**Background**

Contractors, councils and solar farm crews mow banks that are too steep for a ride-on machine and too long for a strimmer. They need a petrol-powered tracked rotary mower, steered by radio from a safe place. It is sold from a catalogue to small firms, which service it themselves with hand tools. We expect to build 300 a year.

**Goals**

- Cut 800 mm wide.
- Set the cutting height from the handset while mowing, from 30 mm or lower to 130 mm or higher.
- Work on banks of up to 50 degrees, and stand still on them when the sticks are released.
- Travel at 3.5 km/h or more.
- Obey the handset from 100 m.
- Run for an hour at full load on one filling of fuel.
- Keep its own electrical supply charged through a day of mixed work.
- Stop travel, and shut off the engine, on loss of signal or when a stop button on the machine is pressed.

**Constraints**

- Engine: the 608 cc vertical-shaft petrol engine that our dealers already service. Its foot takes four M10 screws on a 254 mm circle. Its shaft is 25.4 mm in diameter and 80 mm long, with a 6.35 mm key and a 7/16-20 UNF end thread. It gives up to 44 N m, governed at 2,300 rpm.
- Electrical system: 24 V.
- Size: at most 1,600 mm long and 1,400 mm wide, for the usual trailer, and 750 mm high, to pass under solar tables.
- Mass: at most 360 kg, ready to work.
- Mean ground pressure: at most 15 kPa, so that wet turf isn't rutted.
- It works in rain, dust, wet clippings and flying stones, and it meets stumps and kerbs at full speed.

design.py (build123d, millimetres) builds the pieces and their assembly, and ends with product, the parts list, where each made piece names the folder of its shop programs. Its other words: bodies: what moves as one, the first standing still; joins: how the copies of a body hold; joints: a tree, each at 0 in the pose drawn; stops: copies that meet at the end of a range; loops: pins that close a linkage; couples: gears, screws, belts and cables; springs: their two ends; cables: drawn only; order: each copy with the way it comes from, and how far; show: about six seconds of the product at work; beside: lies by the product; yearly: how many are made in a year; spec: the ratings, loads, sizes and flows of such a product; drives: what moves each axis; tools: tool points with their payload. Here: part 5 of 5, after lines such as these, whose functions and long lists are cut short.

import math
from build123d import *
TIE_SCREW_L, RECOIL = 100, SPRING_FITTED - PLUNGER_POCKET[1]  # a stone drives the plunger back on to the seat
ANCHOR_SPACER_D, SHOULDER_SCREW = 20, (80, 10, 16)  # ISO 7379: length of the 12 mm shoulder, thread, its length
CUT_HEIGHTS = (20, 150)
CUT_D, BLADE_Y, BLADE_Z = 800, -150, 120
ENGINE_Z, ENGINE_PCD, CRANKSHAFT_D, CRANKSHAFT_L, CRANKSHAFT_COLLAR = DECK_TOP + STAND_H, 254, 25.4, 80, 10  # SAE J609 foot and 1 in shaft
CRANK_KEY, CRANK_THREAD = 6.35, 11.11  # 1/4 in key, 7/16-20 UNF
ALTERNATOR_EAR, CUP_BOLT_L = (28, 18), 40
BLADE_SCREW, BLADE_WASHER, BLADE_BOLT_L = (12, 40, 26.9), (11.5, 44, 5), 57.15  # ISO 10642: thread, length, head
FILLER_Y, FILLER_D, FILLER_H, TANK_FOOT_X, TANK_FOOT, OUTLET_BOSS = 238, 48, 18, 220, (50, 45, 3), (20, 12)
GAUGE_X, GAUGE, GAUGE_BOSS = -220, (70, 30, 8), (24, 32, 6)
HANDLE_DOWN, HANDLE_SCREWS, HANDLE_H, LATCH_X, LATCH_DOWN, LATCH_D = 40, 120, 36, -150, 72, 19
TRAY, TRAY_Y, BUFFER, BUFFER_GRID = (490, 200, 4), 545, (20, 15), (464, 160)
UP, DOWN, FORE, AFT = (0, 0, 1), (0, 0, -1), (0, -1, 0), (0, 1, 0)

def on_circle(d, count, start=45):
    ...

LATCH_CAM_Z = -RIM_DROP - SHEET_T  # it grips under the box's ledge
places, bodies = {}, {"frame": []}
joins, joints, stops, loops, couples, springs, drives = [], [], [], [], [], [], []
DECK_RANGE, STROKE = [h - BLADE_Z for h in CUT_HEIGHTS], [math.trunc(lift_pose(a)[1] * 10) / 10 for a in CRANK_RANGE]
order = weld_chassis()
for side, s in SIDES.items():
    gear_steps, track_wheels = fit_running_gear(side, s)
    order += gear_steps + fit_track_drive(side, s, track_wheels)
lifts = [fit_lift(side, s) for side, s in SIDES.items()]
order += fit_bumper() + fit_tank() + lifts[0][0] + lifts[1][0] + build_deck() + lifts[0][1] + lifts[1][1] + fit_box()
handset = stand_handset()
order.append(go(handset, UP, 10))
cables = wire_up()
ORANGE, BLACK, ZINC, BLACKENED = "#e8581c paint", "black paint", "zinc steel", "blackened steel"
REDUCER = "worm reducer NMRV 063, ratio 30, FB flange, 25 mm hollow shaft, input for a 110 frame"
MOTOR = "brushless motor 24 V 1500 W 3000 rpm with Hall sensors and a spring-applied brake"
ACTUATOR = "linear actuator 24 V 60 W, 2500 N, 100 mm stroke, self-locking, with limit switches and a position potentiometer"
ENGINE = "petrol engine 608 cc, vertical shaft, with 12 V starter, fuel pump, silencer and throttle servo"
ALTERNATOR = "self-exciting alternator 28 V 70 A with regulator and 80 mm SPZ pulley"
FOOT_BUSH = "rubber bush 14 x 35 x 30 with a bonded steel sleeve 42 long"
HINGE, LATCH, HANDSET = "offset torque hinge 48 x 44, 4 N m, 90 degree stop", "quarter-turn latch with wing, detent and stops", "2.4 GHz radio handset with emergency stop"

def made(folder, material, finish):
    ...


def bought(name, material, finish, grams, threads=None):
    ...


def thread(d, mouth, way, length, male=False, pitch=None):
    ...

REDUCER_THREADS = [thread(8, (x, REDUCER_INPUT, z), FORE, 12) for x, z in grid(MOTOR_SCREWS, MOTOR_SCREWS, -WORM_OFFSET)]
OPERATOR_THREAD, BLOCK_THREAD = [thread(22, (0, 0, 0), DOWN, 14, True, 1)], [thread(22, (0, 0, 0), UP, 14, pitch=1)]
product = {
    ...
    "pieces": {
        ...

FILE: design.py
        "Control board": made("control_board", "FR4", "green plastic"),
        "Track": bought("rubber track 180 x 72 x 41 with steel cords and cores", "rubber", "#2b2b2d rubber", 17000),
        "Wheel bearing inner ring": bought("ball bearing 6204-2RS C3 20 x 47 x 14", "steel", "steel", 35),
        "Wheel bearing outer ring": bought("ball bearing 6204-2RS C3 20 x 47 x 14", "steel", "steel", 70),
        "Drive bearing inner ring": bought("self-aligning ball bearing 2207-2RS 35 x 72 x 23", "steel", "steel", 140),
        "Drive bearing outer ring": bought("self-aligning ball bearing 2207-2RS 35 x 72 x 23", "steel", "black rubber", 270),
        "Bogie bush": bought("flanged plain bush 20 x 23 x 11.5, PTFE-lined bronze", "bronze", "bronze", 14),
        "Crank bush": bought("sintered bronze bush 20 x 25 x 20", "bronze", "bronze", 24),
        "Pin bush": bought("sintered bronze bush 12 x 18 x 30", "bronze", "bronze", 28),
        "Left reducer case": bought(REDUCER, "aluminium", "dark grey paint", 3900, REDUCER_THREADS),
        "Right reducer case": bought(REDUCER, "aluminium", "dark grey paint", 3900, REDUCER_THREADS),
        "Worm wheel": bought(REDUCER, "bronze", "bronze", 1800),
        "Worm": bought(REDUCER, "steel", "steel", 700),
        "Motor stator": bought(MOTOR, "aluminium", BLACK, 4600),
        "Motor rotor": bought(MOTOR, "steel", "steel", 2000),
        "Drive key": bought("parallel key DIN 6885 A 8 x 7 x 45", "steel", "steel", 19),
        "Actuator drive": bought(ACTUATOR, "aluminium", BLACK, 1300),
        "Actuator tube": bought(ACTUATOR, "aluminium", "aluminium", 350),
        "Actuator rod": bought(ACTUATOR, "stainless steel", "aluminium", 350),
        "Slide bearing": bought("flanged linear plain bearing 25 x 40 x 112, size LMF25L, steel with a self-lubricating liner", "steel", "steel", 750),
        "Foot bush": bought(FOOT_BUSH, "rubber", "black rubber", 25),
        "Foot bush sleeve": bought(FOOT_BUSH, "steel", ZINC, 53),
        "Engine block": bought(ENGINE, "aluminium", "#55575a paint", 32000, [thread(10, (x, y, 0), UP, 24) for x, y in on_circle(ENGINE_PCD, 4)]),
        "Engine shroud": bought(ENGINE, "PP", "#26262a plastic", 1300),
        "Fan grille": bought(ENGINE, "PP", "#26262a plastic", 120),
        "Air cleaner": bought(ENGINE, "PP", "#26262a plastic", 700),
        "Silencer": bought(ENGINE, "steel", BLACK, 2400),
        "Dipstick": bought(ENGINE, "PA6", "yellow plastic", 40),
        "Throttle servo": bought(ENGINE, "aluminium", "aluminium", 120),
        "Crankshaft": bought(ENGINE, "steel", "steel", 1550, [thread(CRANK_THREAD, (0, 0, -CRANKSHAFT_L), UP, 36, pitch=1.27)]),
        "Crank key": bought("parallel key 1/4 x 1/4 in, 56 long", "steel", "steel", 17),
        "Blade washer": bought("conical blade washer 7/16 in, 44 x 5, hardened", "steel", ZINC, 55),
        "Shoulder screw": bought("shoulder screw ISO 7379 12 x 80, M10", "steel", ZINC, 98, [thread(SHOULDER_SCREW[1], (0, 0, -SHOULDER_SCREW[0]), DOWN, SHOULDER_SCREW[2], True)]),
        "Tie screw": bought("shoulder screw ISO 7379 12 x 100, M10", "steel", BLACKENED, 116, [thread(SHOULDER_SCREW[1], (0, 0, -TIE_SCREW_L), DOWN, SHOULDER_SCREW[2], True)]),
        "Cup bolt": bought("cup head bolt ISO 8678 M10 x 40 with a short square neck", "steel", ZINC, 36, [thread(10, (0, 0, -14), DOWN, CUP_BOLT_L - 14, True)]),
        "Pipe plug": bought("ribbed plug for 25 mm tube", "LDPE", "black plastic", 4),
        "Gland plug": bought("blanking pin for an M16 gland", "PA6", "black plastic", 2),
        "Battery pad": bought("self-adhesive EPDM foam strip 25 x 6", "foam", "black rubber", 3),
        "Blade bolt": bought("hexagon bolt 7/16-20 UNF x 2 1/4, grade 8", "steel", ZINC, 55, [thread(CRANK_THREAD, (0, 0, 0), DOWN, BLADE_BOLT_L, True, 1.27)]),
        "Alternator": bought(ALTERNATOR, "aluminium", "dark grey paint", 4600),
        "Alternator rotor": bought(ALTERNATOR, "steel", ZINC, 850),
        "Belt": bought("V-belt XPZ 887", "rubber", "black rubber", 60),
        "Filler neck": bought("weld-on filler neck M48 x 2", "mild steel S235", BLACK, 60, [thread(FILLER_D, (0, 0, FILLER_H), DOWN, 11, True, 2)]),
        "Fuel cap": bought("locking fuel cap M48 x 2 with pressure-vacuum breather and roll-over valve", "zinc", "chrome", 150, [thread(FILLER_D, (0, 0, -10), UP, 10, pitch=2)]),
        "Outlet boss": bought("weld-on boss M10 x 1", "mild steel S235", BLACK, 22, [thread(10, (0, 0, OUTLET_BOSS[1]), DOWN, OUTLET_BOSS[1], pitch=1)]),
        "Fuel tap": bought("fuel tap M10 x 1 with strainer", "zinc", "zinc", 55, [thread(10, (0, 0, 0), UP, 9, True, 1)]),
        "Gauge boss": bought("weld-on boss M24 x 1.5", "mild steel S235", BLACK, 17, [thread(GAUGE_BOSS[0], (0, 0, 0), UP, GAUGE_BOSS[2], pitch=1.5)]),
        "Fuel gauge": bought("screw-in float fuel gauge M24 x 1.5, 112 deep, with NBR seal", "zinc", "chrome", 70, [thread(GAUGE_BOSS[0], (0, 0, 0), DOWN, GAUGE_BOSS[2], True, 1.5)]),
        "Hinge box leaf": bought(HINGE, "zinc", BLACK, 60),
        "Hinge lid leaf": bought(HINGE, "zinc", BLACK, 28),
        "Handle": bought("bridge handle, 120 centres, M6 inserts", "PA6-GF30", "black plastic", 55, [thread(6, (s * HANDLE_SCREWS / 2, 0, 0), UP, 13) for s in (1, -1)]),
        "Lid seal": bought("self-adhesive EPDM foam strip 8 x 6", "foam", "black rubber", 15),
        "Latch housing": bought(LATCH, "zinc", BLACK, 16, [thread(LATCH_D, (0, 0, 0), DOWN, 6.5, True, 1)]),
        "Latch insert": bought(LATCH, "zinc", BLACK, 18, [thread(5, (0, 0, LATCH_CAM_Z - 2.8), UP, 10.8)]),
        "Latch nut": bought("panel nut M19 x 1", "steel", ZINC, 4, [thread(LATCH_D, (0, 0, 0), UP, 4, pitch=1)]),
        "Latch cam": bought("cam 29 long with a 3 mm lead-in ramp and an 8 mm square hole", "steel", ZINC, 14),
        "Stop button": bought("emergency stop operator 22 mm, 40 mm head, turn to release", "PA6", "red plastic", 40, OPERATOR_THREAD),
        "Key switch": bought("key switch operator 22 mm", "PA6", "black plastic", 50, OPERATOR_THREAD),
        "Pilot lamp": bought("pilot lamp lens 22 mm", "PC", "red plastic", 15, OPERATOR_THREAD),
        "Key contact block": bought("switch contact block, one normally open contact, 24 V 6 A, with lock ring", "PA6", "black plastic", 20, BLOCK_THREAD),
        "Stop contact block": bought("switch contact block, one normally closed contact, 24 V 6 A, with lock ring", "PA6", "black plastic", 20, BLOCK_THREAD),
        "Lamp block": bought("LED lamp block 24 V 0.5 W with lock ring", "PA6", "black plastic", 20, BLOCK_THREAD),
        "Battery meter": bought("snap-in battery meter 24 V 0.2 W, sealed front", "ABS", "black plastic", 35),
        "Isolator knob": bought("knob for a 22 mm battery isolator", "PA6", "red plastic", 30, OPERATOR_THREAD),
        "Isolator": bought("battery isolator switch 275 A, M10 studs", "PA6", "black plastic", 150, BLOCK_THREAD),
        "Filter fan": bought("filter fan 24 V 8 W, 105 m3/h, IP54, for a 177 mm cut-out", "ABS", "dark grey plastic", 550),
        "Filter mat": bought("open-cell filter foam 174 x 104 x 6, with an adhesive rim", "foam", "black rubber", 4),
        "Cable gland": {"bought": "GLAND M16", "finish": "black plastic"},
        "Gland nut": {"bought": "ISO4035 M16x1.5"},
        "Battery": bought("sealed lead-acid battery 12 V 20 Ah", "ABS", "black plastic", 5900),
        "Motor driver": bought("brushless motor driver 24 V 75 A, 125 A peak, Hall inputs, speed output", "aluminium", "aluminium", 750),
        "Contactor": bought("sealed contactor 250 A, coil 24 V", "PA6", "black plastic", 400),
        "Fuse holder": bought("covered fuse block with 200 A, 15 A and 100 A bolt-down fuses", "PA6", "black plastic", 170),
        "Starter fuse holder": bought("covered fuse block with a 100 A slow and a 10 A fuse", "PA6", "black plastic", 80),
        "Equaliser": bought("battery equaliser 2 x 12 V, 5 A, active while charging", "ABS", "black plastic", 90),
        "Receiver": bought("2.4 GHz receiver 5 V, 300 m, serial output with fail-safe", "ABS", "black plastic", 25),
        "Aerial": bought("2.4 GHz patch antenna, self-adhesive", "copper", "copper", 4),
        "Lock washer": bought("wedge lock washer pair M10, DIN 25201", "steel", ZINC, 5),
        "Rubber buffer": bought("rubber buffer 20 x 15, M6 female at both ends", "rubber", "black rubber", 15, [thread(6, (0, 0, 0), UP, 7), thread(6, (0, 0, BUFFER[1]), DOWN, 7)]),
        "Stand off": {"bought": "STANDOFF M3x12"},
        "Handset case": bought(HANDSET, "ABS", "#3a3a3c plastic", 700),
        "Handset screen": bought(HANDSET, "glass", "#a9c4ee plastic", 15),
        "Handset stop": bought(HANDSET, "ABS", "red plastic", 15),
        "Handset knob": bought(HANDSET, "aluminium", "aluminium", 8),
        "Handset start button": bought(HANDSET, "ABS", "green plastic", 5),
        "Handset off button": bought(HANDSET, "ABS", "red plastic", 5),
        "Handset toggle": bought(HANDSET, "steel", "chrome", 3),
        "Handset stick": bought(HANDSET, "aluminium", "aluminium", 5),
        "Pin clip": {"bought": "DIN6799 9"},
        "Large washer M12": bought("large washer ISO 7093 M12", "steel", ZINC, 22),
        "Thick washer M12": bought("hardened thick washer DIN 6340 M12, 13 x 35 x 5", "steel", BLACKENED, 33),
        "Large washer M10": bought("large washer ISO 7093 M10", "steel", ZINC, 12),
        "Clinch nut M4": {"bought": "CLINCH M4"},
        "Clinch nut M6": {"bought": "CLINCH M6"},
        "Nut M8": {"bought": "ISO4032 M8"},
        "Countersunk screw M12x40": {"bought": "ISO10642 M12x40"},
        "Thin nut M16": {"bought": "ISO4035 M16"},
        "Pan screw M3x6": {"bought": "ISO7045 M3x6"},
        "Tapping screw": {"bought": "TAPPING 3.9x9.5"},
        "Button screw M4x10": {"bought": "ISO7380 M4x10", "finish": ZINC},
        "Button screw M4x12": {"bought": "ISO7380 M4x12", "finish": ZINC},
        "Button screw M5x10": {"bought": "ISO7380 M5x10"},
        "Button screw M5x12": {"bought": "ISO7380 M5x12"},
        "Button screw M5x20": {"bought": "ISO7380 M5x20"},
        "Button screw M6x8": {"bought": "ISO7380 M6x8"},
        "Button screw M6x10": {"bought": "ISO7380 M6x10"},
        "Button screw M6x16": {"bought": "ISO7380 M6x16", "finish": ZINC},
        "Button screw M6x20": {"bought": "ISO7380 M6x20", "finish": ZINC},
        "Button screw M8x60": {"bought": "ISO7380 M8x60"},
        "Button screw M10x25": {"bought": "ISO7380 M10x25", "finish": ZINC},
        "Hex bolt M6x12": {"bought": "ISO4017 M6x12"},
        "Hex bolt M8x20": {"bought": "ISO4017 M8x20"},
        "Hex bolt M8x55": {"bought": "ISO4017 M8x55"},
        "Hex bolt M8x60": {"bought": "ISO4017 M8x60"},
        "Hex bolt M8x65": {"bought": "ISO4017 M8x65"},
        "Hex bolt M10x25": {"bought": "ISO4017 M10x25"},
        "Hex bolt M10x60": {"bought": "ISO4017 M10x60"},
        "Hex bolt M12x25": {"bought": "ISO4017 M12x25"},
        "Hex bolt M12x120": {"bought": "ISO4017 M12x120"},
        "Hex bolt M16x80": {"bought": "ISO4017 M16x80"},
        "Lock nut M6": {"bought": "ISO7040 M6"},
        "Lock nut M8": {"bought": "ISO7040 M8"},
        "Lock nut M10": {"bought": "ISO7040 M10"},
        "Lock nut M12": {"bought": "ISO7040 M12"},
        "Socket screw M5x16": {"bought": "ISO4762 M5x16"},
        "Socket screw M8x12": {"bought": "ISO4762 M8x12"},
        "Socket screw M8x20": {"bought": "ISO4762 M8x20"},
        "Socket screw M8x65": {"bought": "ISO4762 M8x65"},
        "Socket screw M10x25": {"bought": "ISO4762 M10x25", "finish": ZINC},
        "Socket screw M10x35": {"bought": "ISO4762 M10x35"},
        "Socket screw M12x25": {"bought": "ISO4762 M12x25", "finish": ZINC},
        "Washer M8": {"bought": "ISO7089 M8"},
        "Washer M10": {"bought": "ISO7089 M10", "finish": ZINC},
        "Washer M12": {"bought": "ISO7089 M12", "finish": ZINC},
    },
    "bodies": bodies,
    "joins": joins,
    "joints": joints,
    "stops": stops,
    "loops": loops,
    "couples": couples,
    "springs": springs,
    "drives": drives,
    "cables": cables,
    "order": order,
    "beside": handset,
    "show": [
        {"move": {"latch": 90}, "seconds": 0.4},
        {"move": {"cutter": 720}, "seconds": 0.8},
        {"move": {"left lift": -60, "cutter": 1800}, "seconds": 1.5},
        {"move": {"left track": 360, "right track": 360, "cutter": 3600}, "seconds": 2, "steady": True},
        {"move": {"left track": 540, "right track": 180, "cutter": 4680}, "seconds": 1},
        {"move": {"left lift": STROKE[1], "cutter": 5400}, "seconds": 1.5},
    ],
    "tools": [{"on": "Blade bar-1", "at": [0, BLADE_Y, BLADE_Z], "payload_kg": 0}],  # it carries nothing but its cutter
    "spec": {"grams": 285000,
             "volts": 24,
             "work": [{"drive": "left lift", "by": "motor", "out": "deck", "travel": CUT_HEIGHTS[1] - CUT_HEIGHTS[0] - 1, "newtons": 500, "rated": 2500}],
             "loads": [{"joint": "left track", "newton_metres": 190}, {"joint": "cutter", "newton_metres": 44}]},
}
